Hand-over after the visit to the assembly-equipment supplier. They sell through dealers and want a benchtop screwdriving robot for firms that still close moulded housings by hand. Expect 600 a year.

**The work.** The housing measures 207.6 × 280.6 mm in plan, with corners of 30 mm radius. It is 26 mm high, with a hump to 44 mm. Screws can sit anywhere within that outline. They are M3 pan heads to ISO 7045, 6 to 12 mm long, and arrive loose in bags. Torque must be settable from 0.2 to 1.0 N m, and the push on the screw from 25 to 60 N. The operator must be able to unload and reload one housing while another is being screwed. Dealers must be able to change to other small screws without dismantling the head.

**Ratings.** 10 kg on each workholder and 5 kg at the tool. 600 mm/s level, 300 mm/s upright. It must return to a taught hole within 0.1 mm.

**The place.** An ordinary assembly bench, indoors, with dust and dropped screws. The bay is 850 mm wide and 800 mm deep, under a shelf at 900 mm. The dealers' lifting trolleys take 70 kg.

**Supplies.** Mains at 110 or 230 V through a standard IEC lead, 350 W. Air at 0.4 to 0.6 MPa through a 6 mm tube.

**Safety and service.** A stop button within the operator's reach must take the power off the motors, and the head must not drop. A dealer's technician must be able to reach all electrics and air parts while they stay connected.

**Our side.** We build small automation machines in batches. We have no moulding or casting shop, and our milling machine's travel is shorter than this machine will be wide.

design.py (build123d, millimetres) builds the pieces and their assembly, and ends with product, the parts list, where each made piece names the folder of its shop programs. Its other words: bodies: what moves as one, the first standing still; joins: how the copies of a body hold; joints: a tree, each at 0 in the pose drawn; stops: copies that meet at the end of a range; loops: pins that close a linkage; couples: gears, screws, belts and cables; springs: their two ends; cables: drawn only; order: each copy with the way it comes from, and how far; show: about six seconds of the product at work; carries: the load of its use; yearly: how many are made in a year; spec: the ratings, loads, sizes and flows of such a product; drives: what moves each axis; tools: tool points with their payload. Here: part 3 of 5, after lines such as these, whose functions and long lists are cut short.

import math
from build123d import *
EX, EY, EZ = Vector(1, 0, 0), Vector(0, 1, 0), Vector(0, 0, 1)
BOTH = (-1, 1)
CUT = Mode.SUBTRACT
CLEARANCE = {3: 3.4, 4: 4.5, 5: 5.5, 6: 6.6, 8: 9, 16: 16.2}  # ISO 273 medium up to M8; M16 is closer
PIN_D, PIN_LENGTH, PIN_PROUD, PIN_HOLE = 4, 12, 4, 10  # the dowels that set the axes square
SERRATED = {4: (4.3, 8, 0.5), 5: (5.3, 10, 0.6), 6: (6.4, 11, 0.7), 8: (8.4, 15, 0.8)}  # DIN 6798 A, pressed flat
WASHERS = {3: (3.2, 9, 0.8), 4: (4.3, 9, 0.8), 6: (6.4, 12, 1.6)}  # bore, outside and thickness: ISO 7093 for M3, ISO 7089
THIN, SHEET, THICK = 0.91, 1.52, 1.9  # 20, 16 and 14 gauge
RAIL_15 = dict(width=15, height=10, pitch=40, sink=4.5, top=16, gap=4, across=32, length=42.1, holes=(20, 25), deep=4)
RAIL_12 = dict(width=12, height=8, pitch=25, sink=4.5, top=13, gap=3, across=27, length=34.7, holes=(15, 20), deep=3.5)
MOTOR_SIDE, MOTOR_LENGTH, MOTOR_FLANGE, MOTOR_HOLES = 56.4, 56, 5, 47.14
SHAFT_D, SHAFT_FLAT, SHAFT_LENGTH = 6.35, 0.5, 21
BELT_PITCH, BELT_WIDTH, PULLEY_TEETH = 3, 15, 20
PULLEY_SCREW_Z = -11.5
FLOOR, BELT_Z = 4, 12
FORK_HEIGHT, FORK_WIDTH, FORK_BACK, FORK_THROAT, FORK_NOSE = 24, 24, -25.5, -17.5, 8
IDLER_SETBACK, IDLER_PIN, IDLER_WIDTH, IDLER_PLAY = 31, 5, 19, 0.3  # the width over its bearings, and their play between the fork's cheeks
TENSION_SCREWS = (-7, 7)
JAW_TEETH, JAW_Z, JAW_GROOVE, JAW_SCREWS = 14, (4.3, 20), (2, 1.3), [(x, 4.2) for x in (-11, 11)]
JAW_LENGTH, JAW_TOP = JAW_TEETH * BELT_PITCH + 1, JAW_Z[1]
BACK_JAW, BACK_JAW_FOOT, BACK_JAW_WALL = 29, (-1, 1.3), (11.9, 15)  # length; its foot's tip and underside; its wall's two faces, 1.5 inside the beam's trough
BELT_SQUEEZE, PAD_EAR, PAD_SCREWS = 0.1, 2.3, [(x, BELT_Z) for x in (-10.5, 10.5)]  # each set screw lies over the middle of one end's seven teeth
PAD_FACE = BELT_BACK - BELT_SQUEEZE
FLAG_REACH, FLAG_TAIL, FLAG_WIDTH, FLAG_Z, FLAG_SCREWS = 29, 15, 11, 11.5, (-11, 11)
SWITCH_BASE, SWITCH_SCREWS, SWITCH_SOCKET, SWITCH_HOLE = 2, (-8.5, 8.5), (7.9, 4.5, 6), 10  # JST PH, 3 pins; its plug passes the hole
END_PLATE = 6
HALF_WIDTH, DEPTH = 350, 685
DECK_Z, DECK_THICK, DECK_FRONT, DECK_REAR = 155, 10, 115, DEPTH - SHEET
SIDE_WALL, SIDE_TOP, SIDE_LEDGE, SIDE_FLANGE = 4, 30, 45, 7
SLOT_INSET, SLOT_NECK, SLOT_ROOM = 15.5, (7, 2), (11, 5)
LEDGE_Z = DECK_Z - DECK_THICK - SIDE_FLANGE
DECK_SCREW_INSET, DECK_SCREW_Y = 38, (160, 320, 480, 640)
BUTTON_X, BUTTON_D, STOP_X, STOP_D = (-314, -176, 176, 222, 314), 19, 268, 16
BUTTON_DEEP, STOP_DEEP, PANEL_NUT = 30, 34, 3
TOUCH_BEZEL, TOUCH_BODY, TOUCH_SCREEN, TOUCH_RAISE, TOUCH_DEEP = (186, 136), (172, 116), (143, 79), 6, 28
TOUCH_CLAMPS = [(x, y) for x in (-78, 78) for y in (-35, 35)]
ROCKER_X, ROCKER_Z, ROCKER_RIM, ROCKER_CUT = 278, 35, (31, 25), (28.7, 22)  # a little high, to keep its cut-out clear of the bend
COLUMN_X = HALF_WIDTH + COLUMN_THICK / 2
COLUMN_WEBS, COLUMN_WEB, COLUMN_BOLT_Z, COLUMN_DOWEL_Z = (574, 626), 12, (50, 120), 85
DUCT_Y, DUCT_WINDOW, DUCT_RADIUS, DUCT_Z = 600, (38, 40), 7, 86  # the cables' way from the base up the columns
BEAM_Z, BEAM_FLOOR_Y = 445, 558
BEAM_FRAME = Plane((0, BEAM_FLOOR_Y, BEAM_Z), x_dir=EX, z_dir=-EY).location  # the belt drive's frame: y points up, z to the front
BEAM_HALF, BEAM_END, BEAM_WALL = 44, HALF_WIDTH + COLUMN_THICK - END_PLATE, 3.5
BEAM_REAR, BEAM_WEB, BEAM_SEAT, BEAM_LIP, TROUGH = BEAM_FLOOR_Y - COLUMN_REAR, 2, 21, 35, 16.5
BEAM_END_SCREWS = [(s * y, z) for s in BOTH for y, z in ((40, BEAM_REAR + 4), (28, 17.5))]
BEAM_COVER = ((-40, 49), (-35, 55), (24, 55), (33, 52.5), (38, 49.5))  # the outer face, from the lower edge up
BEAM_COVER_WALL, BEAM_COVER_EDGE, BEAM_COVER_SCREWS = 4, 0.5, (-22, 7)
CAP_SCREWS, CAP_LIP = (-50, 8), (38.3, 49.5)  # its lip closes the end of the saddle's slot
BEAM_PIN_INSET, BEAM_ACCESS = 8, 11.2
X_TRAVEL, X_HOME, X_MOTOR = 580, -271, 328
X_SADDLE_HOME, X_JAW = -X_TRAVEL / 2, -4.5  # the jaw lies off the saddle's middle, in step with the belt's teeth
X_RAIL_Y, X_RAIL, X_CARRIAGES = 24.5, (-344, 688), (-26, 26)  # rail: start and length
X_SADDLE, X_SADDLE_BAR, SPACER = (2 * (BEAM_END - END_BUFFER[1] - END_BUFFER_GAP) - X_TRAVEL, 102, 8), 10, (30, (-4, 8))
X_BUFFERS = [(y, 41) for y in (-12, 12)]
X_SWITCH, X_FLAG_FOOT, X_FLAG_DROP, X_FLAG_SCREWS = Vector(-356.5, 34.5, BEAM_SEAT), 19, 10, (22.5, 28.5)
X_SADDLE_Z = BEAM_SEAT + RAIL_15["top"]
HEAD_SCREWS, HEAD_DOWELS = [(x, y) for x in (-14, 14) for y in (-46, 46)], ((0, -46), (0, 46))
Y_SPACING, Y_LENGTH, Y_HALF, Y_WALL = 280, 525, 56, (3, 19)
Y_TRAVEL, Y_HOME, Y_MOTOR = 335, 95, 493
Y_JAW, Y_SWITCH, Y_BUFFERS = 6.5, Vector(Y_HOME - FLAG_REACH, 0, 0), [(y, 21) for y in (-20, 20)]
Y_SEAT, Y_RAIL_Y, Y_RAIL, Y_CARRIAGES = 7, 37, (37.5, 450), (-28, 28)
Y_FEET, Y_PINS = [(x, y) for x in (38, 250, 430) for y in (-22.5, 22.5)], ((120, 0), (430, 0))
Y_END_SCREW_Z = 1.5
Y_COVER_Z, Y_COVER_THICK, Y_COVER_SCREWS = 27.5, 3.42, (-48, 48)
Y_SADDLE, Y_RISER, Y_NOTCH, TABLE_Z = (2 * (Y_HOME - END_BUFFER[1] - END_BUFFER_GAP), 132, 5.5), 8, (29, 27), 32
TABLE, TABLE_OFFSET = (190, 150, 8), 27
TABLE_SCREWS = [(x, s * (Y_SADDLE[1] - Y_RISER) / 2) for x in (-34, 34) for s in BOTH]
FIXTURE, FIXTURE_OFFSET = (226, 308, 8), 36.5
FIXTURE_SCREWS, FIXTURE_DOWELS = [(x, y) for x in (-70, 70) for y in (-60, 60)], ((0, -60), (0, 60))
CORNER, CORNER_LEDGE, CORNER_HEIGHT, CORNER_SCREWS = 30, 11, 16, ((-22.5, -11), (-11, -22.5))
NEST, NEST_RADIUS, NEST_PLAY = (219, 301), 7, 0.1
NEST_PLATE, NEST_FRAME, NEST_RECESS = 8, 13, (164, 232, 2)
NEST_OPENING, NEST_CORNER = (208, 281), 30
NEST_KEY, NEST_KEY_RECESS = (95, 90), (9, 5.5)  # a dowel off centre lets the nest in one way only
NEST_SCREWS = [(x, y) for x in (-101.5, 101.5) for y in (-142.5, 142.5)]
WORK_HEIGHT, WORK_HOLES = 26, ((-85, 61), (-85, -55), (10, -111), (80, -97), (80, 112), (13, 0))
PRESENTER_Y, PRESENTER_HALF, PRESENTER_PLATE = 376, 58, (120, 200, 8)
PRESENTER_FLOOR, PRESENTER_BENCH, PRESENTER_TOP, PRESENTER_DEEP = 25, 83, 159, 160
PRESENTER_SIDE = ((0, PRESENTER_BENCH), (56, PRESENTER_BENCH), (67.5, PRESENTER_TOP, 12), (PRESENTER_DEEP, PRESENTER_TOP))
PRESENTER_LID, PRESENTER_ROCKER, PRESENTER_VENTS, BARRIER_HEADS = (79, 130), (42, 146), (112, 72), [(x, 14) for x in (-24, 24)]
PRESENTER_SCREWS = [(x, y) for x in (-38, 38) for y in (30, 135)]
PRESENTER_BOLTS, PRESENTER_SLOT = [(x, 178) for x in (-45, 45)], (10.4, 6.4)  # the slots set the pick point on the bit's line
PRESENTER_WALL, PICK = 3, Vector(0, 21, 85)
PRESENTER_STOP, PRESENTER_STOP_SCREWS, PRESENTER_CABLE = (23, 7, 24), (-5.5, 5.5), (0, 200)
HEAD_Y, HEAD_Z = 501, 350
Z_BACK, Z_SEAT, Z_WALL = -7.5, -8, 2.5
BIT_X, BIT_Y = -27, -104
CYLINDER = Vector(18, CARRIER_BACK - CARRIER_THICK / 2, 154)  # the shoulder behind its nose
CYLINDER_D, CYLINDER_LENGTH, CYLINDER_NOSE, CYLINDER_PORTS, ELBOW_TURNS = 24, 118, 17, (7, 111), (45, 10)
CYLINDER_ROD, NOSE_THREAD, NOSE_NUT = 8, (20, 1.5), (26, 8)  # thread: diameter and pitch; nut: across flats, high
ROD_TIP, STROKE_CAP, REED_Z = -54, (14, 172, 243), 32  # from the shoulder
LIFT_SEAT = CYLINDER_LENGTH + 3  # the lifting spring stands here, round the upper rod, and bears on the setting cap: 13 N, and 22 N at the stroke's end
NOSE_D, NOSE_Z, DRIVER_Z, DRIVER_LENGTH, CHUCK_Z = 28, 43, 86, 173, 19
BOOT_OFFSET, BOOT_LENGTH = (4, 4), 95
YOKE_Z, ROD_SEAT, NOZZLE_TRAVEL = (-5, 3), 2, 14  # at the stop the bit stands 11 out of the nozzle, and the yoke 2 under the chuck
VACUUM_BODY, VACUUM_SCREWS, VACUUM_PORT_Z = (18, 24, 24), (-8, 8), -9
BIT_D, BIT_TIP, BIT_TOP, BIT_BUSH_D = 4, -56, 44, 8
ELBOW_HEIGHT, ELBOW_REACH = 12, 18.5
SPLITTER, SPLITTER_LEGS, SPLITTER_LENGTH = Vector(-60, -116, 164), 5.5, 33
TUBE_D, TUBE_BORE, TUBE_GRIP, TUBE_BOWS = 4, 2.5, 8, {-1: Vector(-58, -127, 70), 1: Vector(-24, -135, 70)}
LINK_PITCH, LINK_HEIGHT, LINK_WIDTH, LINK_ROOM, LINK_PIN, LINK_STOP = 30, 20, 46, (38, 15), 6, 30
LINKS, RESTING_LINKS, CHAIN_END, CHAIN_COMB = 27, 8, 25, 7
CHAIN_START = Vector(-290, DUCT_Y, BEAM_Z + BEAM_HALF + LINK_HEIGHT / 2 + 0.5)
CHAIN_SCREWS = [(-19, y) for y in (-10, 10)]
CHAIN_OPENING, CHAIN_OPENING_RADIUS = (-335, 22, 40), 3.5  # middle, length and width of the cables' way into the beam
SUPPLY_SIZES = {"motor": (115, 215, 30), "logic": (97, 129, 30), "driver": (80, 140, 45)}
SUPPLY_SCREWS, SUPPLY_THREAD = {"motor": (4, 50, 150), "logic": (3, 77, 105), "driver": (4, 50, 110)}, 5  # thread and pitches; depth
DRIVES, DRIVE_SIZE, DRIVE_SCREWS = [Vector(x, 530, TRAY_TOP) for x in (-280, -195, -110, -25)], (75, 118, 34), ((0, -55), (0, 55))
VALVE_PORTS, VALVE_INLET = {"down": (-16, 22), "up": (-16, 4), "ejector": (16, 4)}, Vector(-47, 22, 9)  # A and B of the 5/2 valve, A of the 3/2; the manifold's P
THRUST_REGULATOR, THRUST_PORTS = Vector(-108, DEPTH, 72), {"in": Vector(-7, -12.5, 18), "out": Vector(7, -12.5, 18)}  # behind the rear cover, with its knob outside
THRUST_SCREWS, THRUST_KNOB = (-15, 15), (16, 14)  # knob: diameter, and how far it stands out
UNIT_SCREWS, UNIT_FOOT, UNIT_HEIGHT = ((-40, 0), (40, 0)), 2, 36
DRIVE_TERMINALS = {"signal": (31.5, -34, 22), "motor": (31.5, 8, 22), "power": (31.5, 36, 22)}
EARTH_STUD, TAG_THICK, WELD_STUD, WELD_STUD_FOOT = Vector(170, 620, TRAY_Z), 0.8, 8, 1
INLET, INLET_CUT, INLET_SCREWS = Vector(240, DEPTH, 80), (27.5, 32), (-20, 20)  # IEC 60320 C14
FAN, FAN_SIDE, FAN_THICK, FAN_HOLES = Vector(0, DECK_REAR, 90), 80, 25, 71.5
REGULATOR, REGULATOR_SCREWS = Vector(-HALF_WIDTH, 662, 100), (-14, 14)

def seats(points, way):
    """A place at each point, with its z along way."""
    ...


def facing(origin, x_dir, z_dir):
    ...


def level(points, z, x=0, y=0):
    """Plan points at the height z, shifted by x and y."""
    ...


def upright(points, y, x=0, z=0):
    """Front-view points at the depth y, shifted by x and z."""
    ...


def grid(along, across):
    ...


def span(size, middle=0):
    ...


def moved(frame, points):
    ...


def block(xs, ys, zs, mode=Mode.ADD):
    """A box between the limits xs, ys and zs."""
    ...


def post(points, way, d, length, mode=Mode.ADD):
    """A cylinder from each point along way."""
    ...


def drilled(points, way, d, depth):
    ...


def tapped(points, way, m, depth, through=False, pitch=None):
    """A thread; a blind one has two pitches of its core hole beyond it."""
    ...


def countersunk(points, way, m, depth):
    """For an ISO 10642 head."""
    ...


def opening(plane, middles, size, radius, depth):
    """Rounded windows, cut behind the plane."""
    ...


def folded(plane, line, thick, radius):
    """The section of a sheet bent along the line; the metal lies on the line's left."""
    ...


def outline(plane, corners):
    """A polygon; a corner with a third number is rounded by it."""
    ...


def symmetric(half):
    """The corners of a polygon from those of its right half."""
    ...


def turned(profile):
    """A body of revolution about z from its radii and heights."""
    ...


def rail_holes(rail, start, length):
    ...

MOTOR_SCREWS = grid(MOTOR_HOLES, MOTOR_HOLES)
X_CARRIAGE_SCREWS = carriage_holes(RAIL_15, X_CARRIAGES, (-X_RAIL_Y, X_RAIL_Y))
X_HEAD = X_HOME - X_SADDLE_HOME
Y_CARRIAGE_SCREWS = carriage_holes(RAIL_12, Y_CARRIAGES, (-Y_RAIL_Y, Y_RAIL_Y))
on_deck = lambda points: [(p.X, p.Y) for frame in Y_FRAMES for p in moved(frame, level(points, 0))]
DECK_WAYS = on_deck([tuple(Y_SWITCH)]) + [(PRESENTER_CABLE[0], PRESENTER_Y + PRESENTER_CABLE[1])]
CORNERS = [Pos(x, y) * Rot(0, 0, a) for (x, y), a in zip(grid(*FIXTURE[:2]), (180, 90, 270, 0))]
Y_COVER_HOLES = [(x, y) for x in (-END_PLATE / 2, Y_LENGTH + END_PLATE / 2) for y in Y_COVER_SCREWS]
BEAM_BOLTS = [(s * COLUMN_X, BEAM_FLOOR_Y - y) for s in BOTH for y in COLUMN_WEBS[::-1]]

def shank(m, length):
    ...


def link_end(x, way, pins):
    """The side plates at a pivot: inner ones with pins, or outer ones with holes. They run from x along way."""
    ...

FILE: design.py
def chain_end(pins, floor):
    """An open bracket that reaches from its pivot toward -x, with its floor below."""
    r, (wide, high) = LINK_HEIGHT / 2, LINK_ROOM
    with BuildPart() as end:
        block((-CHAIN_END, -r - 0.3), span(LINK_WIDTH), (-floor, r))
        block((-CHAIN_END, 0), span(wide), (-high / 2, r), CUT)
        link_end(0, -1, pins)
        for k in range(-2, 3):  # the comb; a cable tie, not drawn, holds each line to it
            block((-CHAIN_END - CHAIN_COMB, -CHAIN_END), span(4, 8 * k), (-high / 2 - 1.5, -high / 2))
        countersunk(level(CHAIN_SCREWS, -high / 2), EZ, 3, floor - high / 2)
    return end.part


def make_chain_anchor():
    return chain_end(True, CHAIN_START.Z - BEAM_Z - BEAM_HALF)


def make_chain_end():
    return chain_end(False, LINK_HEIGHT / 2)


# ================================================================ cylinder, driver and air fittings
def cylinder_port(z):
    return Vector(0, -CYLINDER_D / 2, z)


def make_cylinder():
    """20 bore, with a rod at each end. Its origin is the shoulder behind its nose."""
    cap, barrel, top = CYLINDER_D / 2, CYLINDER_D / 2 - 1.3, CYLINDER_LENGTH
    bore, nose = CYLINDER_ROD / 2 + 0.05, NOSE_THREAD[0] / 2
    with BuildPart() as cylinder:
        turned([(bore, -CYLINDER_NOSE), (nose, -CYLINDER_NOSE), (nose, 0), (cap, 0), (cap, 15), (barrel, 17), (barrel, top - 17), (cap, top - 15), (cap, top), (7, top), (7, LIFT_SEAT), (bore, LIFT_SEAT)])
        for z in CYLINDER_PORTS:
            block(span(10), (-cap, -cap + 3), span(10, z))
            tapped([cylinder_port(z)], -EY, 5, 4.5)
    return cylinder.part


def make_piston_rod():
    d, low, top = STROKE_CAP
    with BuildPart() as rod:
        turned([(0, ROD_TIP), (2.4, ROD_TIP), (3, ROD_TIP + 0.6), (3, ROD_TIP + 16), (CYLINDER_ROD / 2, ROD_TIP + 16), (CYLINDER_ROD / 2, low), (d / 2, low, 1), (d / 2, top - 16), (d / 2 - 2, top - 14), (d / 2 - 2, top, 1), (0, top)])
    return rod.part


def make_reed_switch():
    barrel = CYLINDER_D - 2.6
    with BuildPart() as switch:
        post([(0, 0, -3)], EZ, barrel + 1, 6)
        block(span(6), (0, barrel / 2 + 6), (-8, 12))
        drilled([(0, 0, 12)], EZ, barrel, 20)
    return switch.part


def make_collar():
    """The release ring of a push-in fitting, on its mouth."""
    with BuildPart() as collar:
        turned([(TUBE_D / 2, 2), (4.8, 2), (4.8, 0), (2.7, 0), (2.7, -2), (3.5, -2), (3.5, -3), (TUBE_D / 2, -3)])
    return collar.part


def push_in(mouths):
    with Locations(*mouths):
        add(make_collar(), mode=CUT)
        Cylinder(TUBE_D / 2, 2 * TUBE_GRIP, mode=CUT)


ELBOW_MOUTH = facing((ELBOW_REACH - 2, 0, ELBOW_HEIGHT), EY, EX)
Y_MOUTHS = seats([(0, 0, SPLITTER_LENGTH)], EZ) + seats([(s * SPLITTER_LEGS, 0, 0) for s in BOTH], -EZ)
CYLINDER_ELBOWS = [facing(CYLINDER + cylinder_port(z), Vector(math.cos(math.radians(a)), 0, math.sin(math.radians(a))), -EY) for z, a in zip(CYLINDER_PORTS, ELBOW_TURNS)]
TUBE_RISE = Vector(0, -0.6, 0.8)
NOZZLE_ELBOWS = {s: facing((BIT_X + s * VACUUM_BODY[0] / 2, BIT_Y, YOKE_Z[0] + VACUUM_PORT_Z), TUBE_RISE, s * EX) for s in BOTH}


def make_vacuum_tube(side):
    """From a leg of the Y fitting to an elbow of the vacuum body."""
    top, mouth = SPLITTER + EX * side * SPLITTER_LEGS, (NOZZLE_ELBOWS[side] * ELBOW_MOUTH).position
    with BuildPart() as tube:
        with BuildLine() as way:
            Line(top + EZ * TUBE_GRIP, top - EZ * 4)
            Spline(top - EZ * 4, TUBE_BOWS[side], mouth + TUBE_RISE * 4, tangents=(-EZ, -TUBE_RISE))
            Line(mouth + TUBE_RISE * 4, mouth - TUBE_RISE * TUBE_GRIP)
        with BuildSketch(Plane(top + EZ * TUBE_GRIP)):
            Circle(TUBE_D / 2)
            Circle(TUBE_BORE / 2, mode=CUT)
        sweep(path=way.line)
    return tube.part


def make_elbow(throttle):
    """A swivel push-in elbow, M5 to 4 mm tube, which leaves along x."""
    end = ELBOW_REACH - 2
    with BuildPart() as elbow:
        with BuildSketch():
            RegularPolygon(4, 6, major_radius=False)
        extrude(amount=4)
        turned([(0, ELBOW_HEIGHT + 5), (4.8, ELBOW_HEIGHT + 5, 2), (4.8, 4), (2.5, 4), *shank(5, 4)])
        post([(0, 0, ELBOW_HEIGHT)], EX, 9.2, end)
        if throttle:
            post([(0, 0, ELBOW_HEIGHT)], EZ, 3, 8)
            post([(0, 0, ELBOW_HEIGHT + 8)], EZ, 7, 3)
        push_in([ELBOW_MOUTH])
        drilled([(end, 0, ELBOW_HEIGHT)], EX, 2, end)
        drilled([(0, 0, -4)], -EZ, 2, ELBOW_HEIGHT + 5)
    return elbow.part


def make_y_fitting():
    """One 4 mm tube in at the top, two out below."""
    legs = [(s * SPLITTER_LEGS, 0, 0) for s in BOTH]
    with BuildPart() as fitting:
        post(legs, EZ, 10, SPLITTER_LENGTH / 2)
        block(span(2 * SPLITTER_LEGS), span(7), (3, SPLITTER_LENGTH / 2 + 3))
        post([(0, 0, SPLITTER_LENGTH)], -EZ, 10, SPLITTER_LENGTH / 2)
        push_in(Y_MOUTHS)
        drilled(legs, -EZ, TUBE_BORE, SPLITTER_LENGTH / 2 - 2)
        drilled([(0, 0, SPLITTER_LENGTH)], EZ, TUBE_BORE, SPLITTER_LENGTH / 2 + 4)
        block(span(2 * SPLITTER_LEGS), span(TUBE_BORE - 0.5), (SPLITTER_LENGTH / 2 - 5, SPLITTER_LENGTH / 2 - 2), CUT)
    return fitting.part


DRIVER_TOP = DRIVER_Z + DRIVER_LENGTH


def make_driver_case():
    with BuildPart() as case:
        for z, d in ((0, 31), (30, 32.5), (90, 35), (140, 36), (DRIVER_LENGTH, 35)):
            with BuildSketch(Plane.XY.offset(DRIVER_Z + z)):
                Circle(d / 2)
        loft()
        fillet(case.edges().sort_by(Axis.Z)[-1], 4)
        for corners in ([(10, 92), (22, 102, 3), (22, 142, 3), (10, 152)], [(-10, 78), (-25, 104, 5), (-24, 128, 4), (-10, 140)]):  # reversing switch and lever
            extrude(outline(Plane.XZ, [(c[0], DRIVER_Z + c[1], *c[2:]) for c in corners]), amount=6, both=True)
        extrude(outline(Plane.XZ, [(-16, DRIVER_TOP - 4), (-16, DRIVER_TOP + 10, 4), (-6, DRIVER_TOP + 10, 4), (-6, DRIVER_TOP - 4)]), amount=2, both=True)  # hanger
        drilled([(-11, -2, DRIVER_TOP + 5)], -EY, 4.5, 4)
        drilled([(0, 0, DRIVER_Z)], -EZ, 10.1, 30.1)
    return case.part


def make_driver_nose():
    """The clutch housing, with its torque ring."""
    r = NOSE_D / 2
    with BuildPart() as nose:
        turned([(5.05, DRIVER_Z), (r, DRIVER_Z), (r, NOSE_Z + 16), (r - 1, NOSE_Z + 16), (r - 1, NOSE_Z + 14), (r, NOSE_Z + 14), (r, NOSE_Z, 2), (5.05, NOSE_Z)])
    return nose.part


def make_driver_boot():
    with BuildPart() as boot:
        turned([(0, 0), (7, 0), (7, 14), (6, 16), (5.5, 40), (4, BOOT_LENGTH), (0, BOOT_LENGTH)])
    return boot.part


def make_driver_chuck():
    with BuildPart() as chuck:
        turned([(BIT_D / 2, CHUCK_Z), (6.5, CHUCK_Z), (7.5, CHUCK_Z + 1), (7.5, NOSE_Z - 0.1), (5, NOSE_Z - 0.1), (5, DRIVER_Z + 30), (0, DRIVER_Z + 30), (0, BIT_TOP), (BIT_D / 2, BIT_TOP)])
        block((0.5, BIT_D), span(BIT_D), (BIT_TOP - 4, BIT_TOP))  # drives the bit's half-moon end
    return chuck.part


def make_bit():
    r = BIT_D / 2 - 0.01
    with BuildPart() as bit:
        turned([(0, BIT_TOP), (r, BIT_TOP), (r, BIT_TIP + 3), (0.4, BIT_TIP), (0, BIT_TIP)])
        block((0.48, BIT_D), span(BIT_D), (BIT_TOP - 4.1, BIT_TOP), CUT)
        for x, y in grid(BIT_D + 0.8, BIT_D + 0.8):  # cross tip
            block(span(BIT_D, x), span(BIT_D, y), (BIT_TIP, BIT_TIP + 5), CUT)
    return bit.part


# ================================================================ presenter and workpiece
PRESENTER_INNER = PRESENTER_HALF - PRESENTER_WALL
PRESENTER_FRONT = Plane((0, *PRESENTER_SIDE[1]), x_dir=EX, z_dir=(0, PRESENTER_BENCH - PRESENTER_TOP, PRESENTER_SIDE[2][0] - PRESENTER_SIDE[1][0]))
PRESENTER_STOP_Z = PRESENTER_PLATE[2] + PRESENTER_STOP[2] - 4.5


def presenter_side(foot):
    return outline(Plane.YZ, [(0, foot), *PRESENTER_SIDE, (PRESENTER_DEEP, foot)])


def make_presenter_case():
    bench, front = PRESENTER_BENCH, PRESENTER_FRONT
    with BuildPart() as case:
        extrude(presenter_side(PRESENTER_FLOOR), amount=PRESENTER_INNER, both=True)
        block(span(2 * PRESENTER_INNER - 10), (PRESENTER_LID[0] + 5, PRESENTER_LID[1] - 4), (100, PRESENTER_TOP), CUT)  # the hopper
        block((-7, 9), (PICK.Y + 10, 70), (bench, bench + 20), CUT)  # the rail comes out here
        opening(Plane.XZ, [(0, bench - 11)], (26, 30), 3, 1.5)  # the light barrier's adjusters
        post([(x, 1.5, bench - z) for x in (-9, 9) for z in (6, 14, 21)], -EY, 4.5, 1.5)
        drilled([(0, 0, bench - 7)], -EY, 8, 8)
        post([(x, 0, 42) for x in (-25, 0, 25)], -EY, 7, 1.5)  # screw heads
        with BuildSketch(front):  # the foot of the hold-down's bracket
            with Locations((22, 19)):
                RectangleRounded(14, 11, 1)
        extrude(amount=1.5)
        post([front.from_local_coords((23, 19))], front.z_dir, 5, 3)
        post([front.from_local_coords((25, 5))], front.z_dir, 5, 1.5)
        tapped([(x, 0, PRESENTER_STOP_Z) for x in PRESENTER_STOP_SCREWS], -EY, 3, 6)
    return case.part


def make_presenter_frame():
    """The black base and side walls."""
    foot = PRESENTER_PLATE[2]
    with BuildPart() as frame:
        extrude(presenter_side(foot), amount=PRESENTER_HALF, both=True)
        block(span(2 * PRESENTER_INNER), (0, PRESENTER_DEEP), (PRESENTER_FLOOR, PRESENTER_TOP), CUT)
        with BuildSketch(Plane.YZ):  # vents
            with Locations(PRESENTER_VENTS):
                with PolarLocations(9, 6):
                    Circle(2.5)
                with PolarLocations(19, 10):
                    Circle(2.5)
        extrude(amount=PRESENTER_HALF, both=True, mode=CUT)
        for s in BOTH:  # screw heads
            post([(s * PRESENTER_HALF, y, z) for y, z in ((20, 34), (20, 72), (76, 146), (148, 34))], s * EX, 5.5, 1.2)
        tapped(level(PRESENTER_SCREWS, foot), -EZ, 4, 6)
    return frame.part


def make_presenter_lid():
    with BuildPart() as lid:
        block(span(2 * PRESENTER_HALF), PRESENTER_LID, (PRESENTER_TOP, PRESENTER_TOP + 2))
        drilled([(36, PRESENTER_LID[0] + 18, PRESENTER_TOP + 2)], EZ, 14, 2)  # for a finger
    return lid.part


def make_presenter_switch():
    with BuildPart() as switch:
        block(span(14), span(9), (0, 1.5))
        extrude(outline(Plane.XZ, [(-5, 1.5), (5, 1.5), (5, 4), (0, 2.5), (-5, 2.5)]), amount=3, both=True)
    return switch.part


def make_barrier_head():
    with BuildPart() as head:
        extrude(outline(Plane.XZ, symmetric([(5.5, 0), (5.5, 5, 2.5)])), amount=4.5, both=True)
    return head.part


def make_presenter_display():
    with BuildPart() as display:
        with BuildSketch():
            RectangleRounded(38, 31, 2)
        extrude(amount=2)
        opening(Plane.XY.offset(2), [(0, 6)], (28, 11), 1, 1)
        post([(x, -8.5, 2) for x in (-12, -4, 4, 12)], EZ, 5, 1)
    return display.part


def make_presenter_digits():
    with BuildPart() as digits:
        with BuildSketch(Plane.XY.offset(1)):
            with Locations((0, 6)):
                RectangleRounded(28, 11, 1)
        extrude(amount=0.8)
    return digits.part


def make_pick_station():
    """The notched disc in its plate, the end of the rail, and the hold-down that keeps the screws' heads from overlapping."""
    bench, rail = PRESENTER_BENCH, PICK.Y + 12
    with BuildPart() as station:
        with BuildSketch(Plane.XY.offset(bench)):
            with Locations((0, PICK.Y + 4)):
                RectangleRounded(68, 40, 3)
        extrude(amount=1)
        post([(0, PICK.Y + 4, bench)], EZ, 22, PICK.Z - bench)
        post([(s * x, y, bench) for s in BOTH for x, y in ((29, 25), (21, 39))], EZ, 4, 2.5)  # screw heads
        post([(x, PICK.Y + 8, PICK.Z) for x in (-5, 5)], EZ, 3.5, 1.2)
        block(span(12), (rail, 70), (bench, bench + 8))
        block(span(3.2), (rail, 70), (bench + 3, bench + 8), CUT)
        block((-4, 10), (rail + 2, 55), (bench + 10.5, bench + 12))  # the hold-down, on its bracket
        block((10, 17), (rail + 5, 55), (bench, bench + 17))
        post([(13.5, y, bench + 17) for y in (42, 51)], EZ, 4.5, 1.5)
        drilled([PICK], EZ, 3.2, PICK.Z - bench)
    return station.part


def make_workpiece():
    """A moulded housing, as it lies in the left nest: a swell along its left side rises to a hump at the rear."""
    width, length = (side - 4 * NEST_PLAY for side in NEST_OPENING)
    left, rear, swell = -width / 2 + 0.5, length / 2 - 0.5, 7
    with BuildPart() as work:
        with BuildSketch():
            RectangleRounded(width, length, NEST_CORNER)
        extrude(amount=WORK_HEIGHT)
        fillet(work.faces().sort_by(Axis.Z)[-1].edges(), 12)
        for z, across, along, inset in ((WORK_HEIGHT - 13, 80, 240, 0), (WORK_HEIGHT + 1, 50, 210, 4), (WORK_HEIGHT + swell, 18, 180, 10)):
            with BuildSketch(Plane.XY.offset(z)):
                with Locations((left + inset + across / 2, 0)):
                    SlotOverall(along, across, rotation=90)
        loft()
        for z, r in ((WORK_HEIGHT - 13, 29), (WORK_HEIGHT + 2, 26), (WORK_HEIGHT + 18, 13)):
            with BuildSketch(Plane.XY.offset(z)):
                with Locations((left + NEST_CORNER, rear - NEST_CORNER)):
                    Circle(r)
        loft()
        fillet(work.faces().sort_by(Axis.Z)[-1].edges(), 6)
        opening(Plane.XY.offset(WORK_HEIGHT), [(49, 8)], (51, 40), 3, 6)
        drilled(level(WORK_HOLES, WORK_HEIGHT + swell), EZ, CLEARANCE[3], swell + 3)  # through the upper shell
        drilled(level(WORK_HOLES, WORK_HEIGHT), EZ, 2.5, 12)  # into the lower one's bosses
    return work.part


def make_slot_strip():
    (neck, lip), (_, deep) = SLOT_NECK, SLOT_ROOM
    half = [(neck / 2 - 0.05, 0), (neck / 2 - 0.05, -lip - 0.05), (neck / 2 + 1, -lip - 0.05), (neck / 2 - 0.3, -lip - deep), (neck / 2 - 1.1, -lip - deep), (neck / 2 - 1.1, -1.2)]
    with BuildPart() as strip:
        extrude(outline(Plane.XZ, symmetric(half)), amount=DECK_REAR - DECK_FRONT, dir=EY)
    return strip.part

# ================================================================ panel parts; each but the clamp has the panel's face on z = 0
def make_touch_panel():
    with BuildPart() as panel:
        with BuildSketch():
            RectangleRounded(*TOUCH_BEZEL, 4)
        extrude(amount=TOUCH_RAISE)
        chamfer(panel.faces().sort_by(Axis.Z)[-1].edges(), 2)
        with BuildSketch():
            RectangleRounded(*TOUCH_BODY, 2)
        extrude(amount=-TOUCH_DEEP)
        opening(Plane.XY.offset(TOUCH_RAISE), [(0, 0)], TOUCH_SCREEN, 1, 3)
        tapped(level(TOUCH_CLAMPS, -TOUCH_DEEP), -EZ, 3, 6)
    return panel.part


def make_touch_screen():
    with BuildPart() as screen:
        with BuildSketch(Plane.XY.offset(TOUCH_RAISE - 3)):
            RectangleRounded(*TOUCH_SCREEN, 1)
        extrude(amount=2)
    return screen.part


def make_panel_clamp():
    side, reach = TOUCH_BODY[0] / 2 - TOUCH_CLAMPS[-1][0] + 1, TOUCH_DEEP - SHEET
    with BuildPart() as clamp:
        extrude(folded(Plane.XZ, [(side + 9, reach), (side, reach), (side, 0), (-5, 0)], 1, 0.5), amount=6, both=True)
        drilled([(0, 0, 0)], EZ, CLEARANCE[3], 1)
    return clamp.part


def make_push_button():
    r = BUTTON_D / 2
    with BuildPart() as button:
        turned([(0, 2.2), (7, 2.2, 0.5), (7, 0.8), (7.4, 0.8), (7.4, 2), (9.5, 2), (11, 0.6), (11, 0), (r, 0), (r, -16), (8, -16), (8, -BUTTON_DEEP), (0, -BUTTON_DEEP)])
    return button.part


def make_stop_switch():
    r = STOP_D / 2
    with BuildPart() as switch:
        turned([(0, 10), (9, 10), (11, 3), (16, 2), (16, 0), (r, 0), (r, -16), (r - 0.5, -16), (r - 0.5, -STOP_DEEP), (0, -STOP_DEEP)])
    return switch.part


def make_stop_mushroom():
    with BuildPart() as head:
        turned([(0, 10), (8, 10), (8, 13), (14.5, 13, 1), (14.5, 22, 4), (6, 25, 10), (0, 25)])
    return head.part


def make_mains_switch():
    wide, high = ROCKER_CUT
    with BuildPart() as switch:
        with BuildSketch():
            RectangleRounded(*ROCKER_RIM, 1)
        extrude(amount=2.2)
        block(span(wide - 0.4), span(high - 0.4), (-17, 0))
        for s in BOTH:  # snap wedges
            extrude(outline(Plane.XZ, [(s * (wide / 2 - 0.3), -THICK), (s * (wide / 2 + 0.5), -THICK), (s * (wide / 2 - 0.3), -10)]), amount=3, both=True)
        block(span(22), span(17), (-3, 2.2), CUT)
    return switch.part


def make_mains_rocker():
    with BuildPart() as rocker:
        extrude(outline(Plane.XZ, [(-10.9, -3), (10.9, -3), (10.9, 5.5), (0, 3), (-10.9, 2.5)]), amount=8.4, both=True)
    return rocker.part


def make_data_socket(cut, pitch, taper):
    """Its tapped flange lies behind the lip, and its shell comes through."""
    wide, high = cut[0] - 1, cut[1] - 1
    with BuildPart() as port:
        with BuildSketch(Plane.XY.offset(-THICK)):
            RectangleRounded(pitch + 7, high + 3.5, 2)
        extrude(amount=-4)
        block(span(wide), span(high), (-16, -THICK))
        extrude(outline(Plane.XY.offset(-THICK), symmetric([(wide / 2 - taper, -high / 2, 1.5), (wide / 2, high / 2, 1.5)])), amount=THICK + 1 + 2 * taper)
        block(span(wide - 4), span(high - 3), (-1, 5), CUT)
        tapped([(s * pitch / 2, 0, -THICK) for s in BOTH], EZ, 3, 4, through=True)
    return port.part


def make_mains_inlet():
    with BuildPart() as inlet:
        with BuildSketch():
            RectangleRounded(50, 36, 6)
        extrude(amount=3)
        block(span(INLET_CUT[0] - 1), span(INLET_CUT[1] - 1), (-24, 0))
        extrude(outline(Plane.XY.offset(3), symmetric([(12.2, -3), (12.2, 9), (8, 13.5)])), amount=-17, mode=CUT)  # IEC 60320 C14
        for x, y in ((-7, 3), (0, 7), (7, 3)):
            block(span(2, x), span(4, y), (-14, 0))
        block(span(22), (-14, -6), (2, 3), CUT)  # fuse drawer
        countersunk([(x, 0, 3) for x in INLET_SCREWS], EZ, 3, 3)
    return inlet.part


def make_fan():
    with BuildPart() as fan:
        with BuildSketch():
            RectangleRounded(FAN_SIDE, FAN_SIDE, 4)
            Circle(FAN_SIDE / 2 - 2, mode=CUT)
            Circle(16)
        extrude(amount=FAN_THICK)
        with BuildSketch():
            with PolarLocations(0, 2, start_angle=45, angular_range=180):
                Rectangle(FAN_SIDE, 3)
        extrude(amount=2)
        with Locations(*[Rot(0, 0, 360 * k / 7) * Pos(24.5, 0, 14) * Rot(40, 0, 0) for k in range(7)]):
            Box(22, 19, 1)
        drilled(level(grid(FAN_HOLES, FAN_HOLES), FAN_THICK), EZ, CLEARANCE[4], FAN_THICK)
    return fan.part


def make_regulator():
    """A miniature filter-regulator: knob above, bowl below, inlet at the rear, outlet through the wall."""
    with BuildPart() as regulator:
        block(span(36), span(12), (0, 2))
        block(span(20), span(28), (0, 24))
        post([(0, 14, 12)], EY, 20, 28)
        post([(0, -14, 12)], -EY, 21, 46)
        post([(0, -60, 12)], -EY, 7, 8)
        post([(-10, 9, 14)], -EX, 10, 12)
        post([(0, 0, 0)], -EZ, 12, 16)
        drilled([(-22, 9, 14)], -EX, 6, 14)
        drilled([(0, 0, -16)], -EZ, 6, 14)
        drilled([(x, 0, 2) for x in REGULATOR_SCREWS], EZ, CLEARANCE[3], 2)
    return regulator.part


# ================================================================ units on the tray
def terminal_strip(xs, ys, zs, count):
    block(xs, ys, zs)
    drilled([(xs[0] + (k + 0.5) * (xs[1] - xs[0]) / count, sum(ys) / 2, zs[1]) for k in range(count)], EZ, 4, 3)


def make_supply(kind):
    """An enclosed supply with its terminals at the rear."""
    (width, length, high), (m, *pitches) = SUPPLY_SIZES[kind], SUPPLY_SCREWS[kind]
    with BuildPart() as supply:
        block(span(width), span(length), (0, high))
        block(span(width - 4), (length / 2 - 16, length / 2), (8, high), CUT)
        terminal_strip(span(width - 16), (length / 2 - 14, length / 2 - 2), (8, 20), 7)
        opening(Plane.XY.offset(high), [(10 * k, -8) for k in range(-3, 4)], (4, length - 50), 1.5, 1)
        tapped(level(grid(*pitches), 0), -EZ, m, SUPPLY_THREAD)
    return supply.part


def make_stepper_drive():
    width, length, high = DRIVE_SIZE
    with BuildPart() as drive:
        block(span(width), span(length), (0, UNIT_FOOT))
        block(span(width - 12, -6), span(length - 18), (0, high))
        for x, y, z in DRIVE_TERMINALS.values():
            terminal_strip(span(12, x), span(24, y), (0, z), 1)
        opening(Plane.XY.offset(high), [(-6, 12 * k) for k in range(-3, 4)], (44, 4), 1.5, 1)
        drilled(level(DRIVE_SCREWS, UNIT_FOOT), EZ, CLEARANCE[3], UNIT_FOOT)
    return drive.part


def make_earth_tag():
    with BuildPart() as tag:
        post([(0, 0, 0)], EZ, 8, TAG_THICK)
        block((0, 9), span(3), (0, TAG_THICK))
        post([(7, 0, 2.2)], EX, 4.4, 9)
        drilled([(0, 0, TAG_THICK)], EZ, 4.3, TAG_THICK)
    return tag.part


def unit_foot(deep):
    block(span(UNIT_SCREWS[1][0] * 2 + 10), span(deep), (0, UNIT_FOOT))
    drilled(level(UNIT_SCREWS, UNIT_FOOT), EZ, CLEARANCE[3], UNIT_FOOT)


def make_stop_relay():
    with BuildPart() as relay:
        unit_foot(40)
        block(span(66), span(34), (0, UNIT_HEIGHT - 8))
        for y in (-11, 11):
            terminal_strip(span(64), span(10, y), (0, UNIT_HEIGHT), 4)
    return relay.part


def make_terminal_block():
    with BuildPart() as terminals:
        unit_foot(30)
        for y in (-8, 8):
            terminal_strip(span(64), span(14, y), (0, UNIT_HEIGHT), 4)
    return terminals.part


def make_valve_block():
    """The manifold's inlet feeds both valves: a 5/2 for the slide, which lifts it when the coil is off, and a 3/2, shut at rest, for the ejector."""
    with BuildPart() as valves:
        unit_foot(70)
        block(span(66), span(70), (0, 16))
        for x in (-16, 16):
            block(span(18, x), span(66), (0, UNIT_HEIGHT - 8))
            block(span(16, x), (-33, -15), (0, UNIT_HEIGHT))  # coil
        post(level(VALVE_PORTS.values(), 0), EZ, 10, UNIT_HEIGHT)
        post([VALVE_INLET], EX, 12, 20)
        post([(-45, -22, VALVE_INLET.Z)], EX, 10, 90)  # a silencer on each exhaust
    return valves.part


def make_ejector():
    with BuildPart() as ejector:
        unit_foot(30)
        block(span(66), span(20), (0, UNIT_HEIGHT - 10))
        post([(x, 0, 0) for x in (-24, -8)], EZ, 10, UNIT_HEIGHT)
        block(span(24, 18), span(24), (0, UNIT_HEIGHT))  # vacuum switch
    return ejector.part


def make_thrust_regulator():
    """In the line to the cylinder's upper port: it sets the bit's thrust for the screw in use, 0.2 MPa for M3. Its origin is on the rear cover's outer face"""
    d, proud = THRUST_KNOB
    with BuildPart() as regulator:
        block(span(40), span(20), (-SHEET - 22, -SHEET))
        post([(-p.X, 0, p.Y) for p in THRUST_PORTS.values()], EY, 10, THRUST_PORTS["in"].Z)
        post([(0, 0, -SHEET)], EZ, d, SHEET + proud)  # locking knob
        tapped([(x, 0, -SHEET) for x in THRUST_SCREWS], EZ, 3, 5)
    return regulator.part


# ================================================================ places, bodies and the order of assembly
HERE = Location()
PLACES, BODIES, JOINS, STANDARD = {}, {"frame": []}, [], {}
JOINTS, COUPLES, DRIVEN = [], [], []
# Screws go in with medium-strength threadlocker, but for those in plastics and those on a serrated washer, which carry the earth.
SCREW_KINDS = {"Cap": ("ISO4762", "blackened steel"), "Button": ("ISO7380", "stainless steel"), "Countersunk": ("ISO10642", "stainless steel"), "Set": ("ISO4026", "blackened steel")}


def xyz(vector):
    return [round(v, 3) for v in Vector(vector)]


def join(copies, others, how):
    JOINS.extend([copy, other, how] for copy in copies for other in others)


class Group:
    """Pieces that are built up together in one frame. It notes each copy's place and body, and the steps."""

    def __init__(self, name, frame=HERE, body="frame"):
        self.name, self.frame, self.body, self.steps = name, frame, body, []

    def point(self, at):
        return (self.frame * Pos(at)).position

    def heading(self, way):
        return self.point(way) - self.frame.position

    def step(self, copies, way=None, travel=None, path=None, **more):
        if way is not None:
            more.update({"from": xyz(self.heading(way)), "travel": travel})
        if path:
            more["path"] = [xyz(self.heading(move)) for move in path]
        self.steps.append({"put": copies, **more})
        return copies

    def place(self, piece, places=(HERE,), body=None):
        known = PLACES.setdefault(piece, [])
        copies = [f"{piece}-{len(known) + k + 1}" for k in range(len(places))]
        known += [self.frame * at for at in places]
        BODIES.setdefault(body or self.body, []).extend(copies)
        return copies

    def put(self, piece, places=(HERE,), way=None, travel=None, body=None, **more):
        return self.step(self.place(piece, places, body), way, travel, **more)

    def unit(self, parts, way=None, travel=None, **more):
        """The parts of one bought unit: each a piece, its place and, if it moves, its body."""
        return self.step([self.place(piece, [at], *body)[0] for piece, at, *body in parts], way, travel, **more)

    def screws(self, kind, m, length, points, way, travel=None, body=None):
        piece, (standard, finish) = f"{kind} screw M{m}x{length}", SCREW_KINDS[kind]
        STANDARD[piece] = {"bought": f"{standard} M{m}x{length}", "finish": finish}
        return self.put(piece, seats(points, way), way, travel or length + 30, body)

    def dowels(self, d, length, points, way, into, body=None):
        piece = f"Dowel {d}x{length}"
        STANDARD[piece] = {"bought": f"ISO2338 {d}x{length}"}
        join(self.put(piece, seats(points, way), way, length + 20, body), into, "press")

    def pins(self, points, way, into, body=None):
        """Locating dowels, which stand proud of the face that the points lie on."""
        self.dowels(PIN_D, PIN_LENGTH, [Vector(p) - way * (PIN_LENGTH - PIN_PROUD) for p in points], way, into, body)

    def bonding_screws(self, m, length, points, way, travel):
        """The first has a serrated washer, which bites through the anodising and so carries the earth across the joint."""
        self.put(f"Serrated washer M{m}", seats(points[:1], way), way, travel)
        self.screws("Cap", m, length, [Vector(points[0]) + way * SERRATED[m][2], *points[1:]], way, travel)

    def take(self, group, way=None, travel=None, **more):
        self.steps.append({"group": group.name, "steps": group.steps})
        self.step(["@" + group.name], way, travel, **more)

    def joint(self, name, kind, on, moves, at, axis, **more):
        JOINTS.append({"name": name, "type": kind, "on": on, "moves": moves, "at": xyz(self.point(at)), "axis": xyz(self.heading(axis)), **more})


def pulley_on(group, at, body):
    """One set screw bears on the shaft's flat, one on its round."""
    pulley = group.put("Pulley", [at], EZ, 40, body)
    for way, tip in ((EX, SHAFT_D / 2 - SHAFT_FLAT), (EY, SHAFT_D / 2)):
        group.screws("Set", 3, 4, moved(at, [way * (tip + 4) + EZ * PULLEY_SCREW_Z]), axis_of(at, way), 20, body)
    return pulley[0]


def motor_with_pulley(axis, frame, at, turn, on, kind="Motor"):
    """A motor with its pulley, its flange on at; gives the group and the copies of case, shaft and pulley."""
    name = f"{axis} motor"
    motor = Group(name, frame, on)
    case, shaft = motor.unit([(kind, Pos(at) * Rot(0, 0, turn)), (f"{kind} shaft", Pos(at), name)])
    pulley = pulley_on(motor, Pos(at + EZ * (FLOOR + BELT_Z)), name)
    motor.joint(name, "hinge", on, name, at, EZ)
    return motor, case, shaft, pulley


def motor_screws(group, at, travel):
    """From the motor's side, through its flange."""
    group.screws("Cap", 4, 10, level(MOTOR_SCREWS, at.Z - MOTOR_FLANGE, at.X, at.Y), -EZ, travel)


def axis_of(at, way):
    return moved(at, [way])[0] - at.position


def rails(group, axis, rail, places, length, screw):
    up = axis_of(places[0], EZ)
    group.put(f"{axis} rail", places, up, 60)
    group.screws("Cap", 3, screw, [p for at in places for p in moved(at, [(x, 0, rail["height"] - rail["sink"]) for x in rail_holes(rail, 0, length)])], up, 60)


def carriages(group, axis, places, middles, travel, body):
    """They slide on from the rails' far ends; middles are measured from the near ends."""
    for middle in middles:
        group.put(f"{axis} carriage", [at * Pos(middle, 0, 0) for at in places], axis_of(places[0], EX), travel, body)


def end_buffers(group, buffers, x, way):
    """They screw into the inner face of an end plate."""
    group.put("End buffer", seats([(x, y, z) for y, z in buffers], way), path=[way * (END_PLATE + 1), EZ * 50])


def home_switch(group, at):
    up = axis_of(at, EZ)
    group.put("Home switch", [at], up, 60)
    group.screws("Button", 3, 5, moved(at, [(x, 0, SWITCH_BASE) for x in SWITCH_SCREWS]), up, 60)


def flag_on(group, at, body=None):
    out = axis_of(at, EZ)
    group.put("Home flag", [at], out, 40, body)
    group.screws("Button", 3, 5, moved(at, [(x, 0, THIN) for x in FLAG_SCREWS]), out, body=body)


def belt_drive(group, axis, belt, end, middle, drive, body, travel, flag=False):
    """Idler, belt and clamp of one axis whose end plate is on at x = end; drive is its motor's case, shaft and pulley.

    On the bench the belt is threaded through the fork and its ends are clamped. The loop then goes slack over the pulley, and the fork is drawn back.
    """
    (case, shaft, pulley), idler_x, idler_body = drive, end + IDLER_SETBACK, f"{axis} idler"
    bench = Group(f"{axis} belt", group.frame)
    cheeks = bench.put("Idler fork", [Pos(idler_x, 0, 0)])
    idler, _ = bench.unit([("Idler", Pos(idler_x, 0, BELT_Z), idler_body), ("Idler bearings", Pos(idler_x, 0, BELT_Z))], EX, 40)
    bench.dowels(IDLER_PIN, FORK_HEIGHT, [(idler_x, 0, 0)], EZ, cheeks)
    (loop,) = bench.put(belt, [Pos(idler_x, 0, BELT_Z - BELT_WIDTH / 2)], in_place="threaded")
    jaw = Group(f"{axis} jaw", group.frame * Pos(middle, 0, 0), body)
    (toothed,) = jaw.put("Toothed jaw")
    if flag:
        flag_on(jaw, facing((-Y_JAW, THIN / 2, FLAG_Z), EX, -EY))
    bench.take(jaw, EZ, 30)
    clamp = Group(f"{axis} clamp", jaw.frame, body)
    clamp.steps = bench.steps
    clamp.put("Belt pad", way=EY, travel=20)
    clamp.put("Back jaw", way=-EZ, travel=30)
    clamp.screws("Countersunk", 3, 8, level(JAW_SCREWS, BACK_JAW_FOOT[1]), -EZ)
    clamp.screws("Set", 3, 3, upright(PAD_SCREWS, PAD_FACE + SHEET + 3), EY)
    group.take(bench, EZ, 70)
    group.screws("Button", 4, 20, [(end - END_PLATE, y, BELT_Z) for y in TENSION_SCREWS], -EX)
    group.screws("Set", 4, 12, [(idler_x + FORK_BACK - 12, 0, BELT_Z)], -EX)
    group.joint(axis, "slide", "frame", body, (middle, 0, JAW_TOP), EX, range=[0, travel])
    group.joint(idler_body, "hinge", "frame", idler_body, (idler_x, 0, BELT_Z), EZ)
    COUPLES.append({"follows": f"{axis} motor", "drive": axis, "ratio": -360 / (BELT_PITCH * PULLEY_TEETH), "between": [pulley, toothed], "belt": loop})
    COUPLES.append({"follows": idler_body, "drive": f"{axis} motor", "between": [idler, pulley], "belt": loop})
    DRIVEN.append({"joint": axis, "by": [case, shaft], "rated": 60, "peak": 120, "speed": 600})  # 0.6 N m at 600 rpm and 1.2 N m near rest, on the 19.1 pulley


def build_frame(machine):
    # Bushes and grommets are drawn at their holes' size; they come a little larger, and grip
    deck, under = machine.put("Deck"), DECK_Z - DECK_THICK
    join(machine.put("Deck bush", seats(level(DECK_WAYS, under), -EZ), -EZ, 20), deck, "press")
    machine.pins(level(on_deck(Y_PINS), DECK_Z), EZ, deck)
    for side, name in zip(BOTH, ("Left", "Right")):
        out = side * EX
        wall = machine.put(f"{name} side", [Pos(side * HALF_WIDTH, 0, 0)], out, 60)
        join(machine.put("Duct grommet", [facing((side * (HALF_WIDTH - SIDE_WALL), DUCT_Y, DUCT_Z), EY, -out)], -out, 20), wall, "press")
        machine.bonding_screws(5, 12, [(side * (HALF_WIDTH - DECK_SCREW_INSET), y, LEDGE_Z) for y in DECK_SCREW_Y], -EZ, 140)
        machine.put("Slot strip", [Pos(side * (HALF_WIDTH - SLOT_INSET), DECK_FRONT, DECK_Z)], EY, DEPTH)
        leg = Group(f"{name.lower()} column")
        bar = leg.put(f"{name} column", [Pos(side * COLUMN_X, 0, 0)])
        leg.dowels(6, 20, [(side * (HALF_WIDTH - SIDE_WALL + 20), y, COLUMN_DOWEL_Z) for y in COLUMN_WEBS], -out, bar)
        leg.pins([(side * (COLUMN_X - BEAM_PIN_INSET), COLUMN_WEBS[0], BEAM_Z - BEAM_HALF)], EZ, bar)
        machine.take(leg, out, 30)
        machine.bonding_screws(8, 16, [(side * (HALF_WIDTH - SIDE_WALL), y, z) for y in COLUMN_WEBS for z in COLUMN_BOLT_Z], -out, 70)


def build_y_unit(machine, axis, frame):
    table = f"{axis} table"
    unit = Group(f"{axis} housing", frame)
    unit.put("Y housing")
    tracks = [Pos(Y_RAIL[0], s * Y_RAIL_Y, Y_SEAT) for s in BOTH]
    rails(unit, "Y", RAIL_12, tracks, Y_RAIL[1], 8)
    home_switch(unit, Pos(Y_SWITCH))
    flange = Vector(Y_MOTOR, 0, -FLOOR)
    motor, *drive = motor_with_pulley(axis, frame, flange, -90, "frame")
    unit.take(motor, -EZ, 40)
    motor_screws(unit, flange, 70)
    unit.put("Y idler plate", way=-EX, travel=20)
    unit.screws("Button", 4, 14, [(-END_PLATE, s * Y_RAIL_Y, Y_END_SCREW_Z) for s in BOTH], -EX)
    belt_drive(unit, axis, "Y belt", 0, Y_HOME + Y_JAW, drive, table, Y_TRAVEL, flag=True)
    end_buffers(unit, Y_BUFFERS, 0, EX)
    carriages(unit, "Y", tracks, [Y_HOME + x - Y_RAIL[0] for x in Y_CARRIAGES], Y_LENGTH, table)
    unit.put("Y end plate", [Pos(Y_LENGTH, 0, 0) * Rot(0, 0, 180)], EX, 20)
    unit.screws("Button", 4, 14, [(Y_LENGTH + END_PLATE, s * Y_RAIL_Y, Y_END_SCREW_Z) for s in BOTH], EX)
    end_buffers(unit, Y_BUFFERS, Y_LENGTH, -EX)
    machine.take(unit, EZ, 80)
    top = Group(f"{axis} top", frame)
    top.steps = machine.steps
    top.screws("Cap", 5, 12, level(Y_FEET, 0), EZ, 50)
    top.put("Y saddle", [Pos(Y_HOME, 0, 0)], EZ, 30, table)
    top.screws("Cap", 3, 6, level(Y_CARRIAGE_SCREWS, JAW_TOP + 3, Y_HOME), EZ, body=table)
    top.screws("Cap", 3, 8, level(JAW_SCREWS, JAW_TOP + 3, Y_HOME + Y_JAW), EZ, body=table)
    top.put("Y cover", way=EZ, travel=30)
    top.screws("Countersunk", 3, 8, level(Y_COVER_HOLES, Y_COVER_Z + Y_COVER_THICK), EZ)


TABLE_TOP = DECK_Z + FLOOR + TABLE_Z + TABLE[2]
FIXTURE_AT = [Vector(s * (Y_SPACING / 2 + FIXTURE_OFFSET), DECK_FRONT + END_PLATE + Y_HOME, TABLE_TOP) for s in BOTH]
NEST_Z = FIXTURE[2] + CORNER_LEDGE


def build_fixture(machine, axis, side, at):
    table, thick = f"{axis} table", FIXTURE[2]
    stack, turn = Group(f"{axis} fixture", Pos(at), table), Rot(0, 0, 90 - 90 * side)
    stack.steps = machine.steps
    plate = stack.put("Table", [turn], EZ, 30)
    stack.screws("Cap", 4, 14, moved(turn, [(y - FIXTURE_OFFSET, x, -4.5) for x, y in TABLE_SCREWS]), EZ)
    stack.dowels(5, 16, level(FIXTURE_DOWELS, -TABLE[2]), EZ, plate)
    base = Group(f"{axis} fixture base", Pos(at), table)
    base.dowels(5, 24, level([NEST_KEY], 0), EZ, base.put("Fixture base"))
    stack.take(base, EZ, 30)
    stack.screws("Button", 5, 16, level(FIXTURE_SCREWS, thick), EZ)
    corners = stack.put("Corner block", [Pos(0, 0, thick) * corner for corner in CORNERS], EZ, 30)
    stack.screws("Cap", 4, 14, [p for corner in CORNERS for p in moved(corner, level(CORNER_SCREWS, NEST_Z - 5))], EZ)
    nest = Group(f"{axis} nest", Pos(at + EZ * NEST_Z), table)
    floor = nest.put("Nest plate")
    join(nest.put("Left nest frame" if side < 0 else "Right nest frame", [Pos(0, 0, NEST_PLATE)], EZ, 30), floor, "glue")  # epoxy all round, for the thin walls between the screws
    nest.screws("Countersunk", 4, 16, level(NEST_SCREWS, 0), -EZ)
    stack.take(nest, EZ, 30)
    join(floor, corners, "rests")
    if side < 0:
        join(stack.put("Workpiece", [Pos(0, 0, NEST_Z + NEST_PLATE)], EZ, 25), floor, "rests")
    return plate[0]


def build_presenter(machine):
    unit, foot = Group("presenter", Pos(0, PRESENTER_Y, DECK_Z)), PRESENTER_PLATE[2]
    unit.put("Presenter plate")
    unit.put("Presenter stop", way=EZ, travel=30)
    unit.screws("Countersunk", 3, 16, [(x, -PRESENTER_STOP[1] / 2, 0) for x in PRESENTER_STOP_SCREWS], -EZ)
    display = PRESENTER_FRONT.location * Pos(34, 45, 0)
    unit.unit([("Presenter case", HERE), ("Presenter frame", HERE), ("Presenter lid", HERE), ("Pick station", HERE), ("Presenter display", display), ("Presenter digits", display),
               ("Presenter switch", Pos(*PRESENTER_ROCKER, PRESENTER_TOP)), *[("Light barrier", Pos(p)) for p in level(BARRIER_HEADS, PRESENTER_BENCH + 1)]], EZ, 40)
    unit.screws("Countersunk", 4, 12, level(PRESENTER_SCREWS, 0), -EZ)
    unit.screws("Button", 3, 12, [(x, -PRESENTER_STOP[1], PRESENTER_STOP_Z) for x in PRESENTER_STOP_SCREWS], -EY)
    machine.take(unit, EZ, 50)
    bolts = level(PRESENTER_BOLTS, DECK_Z + foot, y=PRESENTER_Y)
    machine.put("Washer M6", seats(bolts, EZ), EZ, 40)
    machine.screws("Cap", 6, 16, [p + EZ * WASHERS[6][2] for p in bolts], EZ)


def build_beam(machine):
    car = "x carriage"
    beam = Group("beam", BEAM_FRAME)
    profile = beam.put("Beam")
    join(beam.put("Beam grommet", [facing((CHAIN_OPENING[0], BEAM_HALF, BEAM_FLOOR_Y - DUCT_Y), EX, EY)], EY, 20), profile, "press")
    tracks, end = [Pos(X_RAIL[0], s * X_RAIL_Y, BEAM_SEAT) for s in BOTH], BEAM_END + END_PLATE
    rails(beam, "X", RAIL_15, tracks, X_RAIL[1], 12)
    home_switch(beam, Pos(X_SWITCH))
    flange = Vector(X_MOTOR, 0, -FLOOR)
    motor, *drive = motor_with_pulley("x", BEAM_FRAME, flange, -90, "frame")
    beam.take(motor, -EZ, 120)
    motor_screws(beam, flange, 120)
    beam.put("Beam idler plate", [Pos(-BEAM_END, 0, 0)], -EX, 20)
    beam.screws("Button", 4, 12, [(-end, y, z) for y, z in BEAM_END_SCREWS], -EX)
    belt_drive(beam, "x", "X belt", -BEAM_END, X_SADDLE_HOME + X_JAW, drive, car, X_TRAVEL)
    end_buffers(beam, X_BUFFERS, -BEAM_END, EX)
    carriages(beam, "X", tracks, [X_SADDLE_HOME + x - X_RAIL[0] for x in X_CARRIAGES], 2 * BEAM_END, car)
    beam.put("Beam end plate", [Pos(end, 0, 0)], EX, 20)
    beam.screws("Button", 4, 12, [(end, y, z) for y, z in BEAM_END_SCREWS], EX)
    end_buffers(beam, X_BUFFERS, BEAM_END, -EX)
    beam.put("Jaw spacer", [Pos(X_SADDLE_HOME + X_JAW, 0, 0)], EZ, 50, car)
    slide, face = Group("x saddle", BEAM_FRAME * Pos(X_SADDLE_HOME, 0, 0), car), X_SADDLE_Z + X_SADDLE[2]
    slide.dowels(5, 16, level(HEAD_DOWELS, BEAM_FLOOR_Y - HEAD_Y - Z_BACK - 16, X_HEAD), EZ, slide.put("X saddle"))
    slide.put("X flag", way=-EX, travel=20)
    slide.screws("Button", 3, 5, [(-X_SADDLE[0] / 2 - THIN, y, X_SADDLE_Z + X_SADDLE[2] / 2) for y in X_FLAG_SCREWS], -EX)
    beam.take(slide, EZ, 40)
    beam.screws("Cap", 3, 8, level(X_CARRIAGE_SCREWS, face - 3.4, X_SADDLE_HOME), EZ, body=car)
    beam.screws("Cap", 3, 30, level(JAW_SCREWS, face, X_SADDLE_HOME + X_JAW), EZ, body=car)
    beam.put("Beam cover", way=EZ, travel=30)
    beam.screws("Button", 3, 10, [(s * (BEAM_END + END_PLATE / 2), y, BEAM_COVER[1][1]) for s in BOTH for y in BEAM_COVER_SCREWS], EZ)
    machine.take(beam, EZ, 30)
    beam.steps = machine.steps
    for bolts in (BEAM_BOLTS[:2], BEAM_BOLTS[2:]):
        beam.bonding_screws(6, 16, upright(bolts, BEAM_WALL - BEAM_HALF), EY, 2 * BEAM_HALF + 30)
    beam.put("Beam cap", [Pos(s * COLUMN_X, BEAM_HALF, 0) for s in BOTH], EY, 30)
    beam.screws("Button", 3, 5, [(s * COLUMN_X, BEAM_HALF + SHEET, z) for s in BOTH for z in CAP_SCREWS], EY)
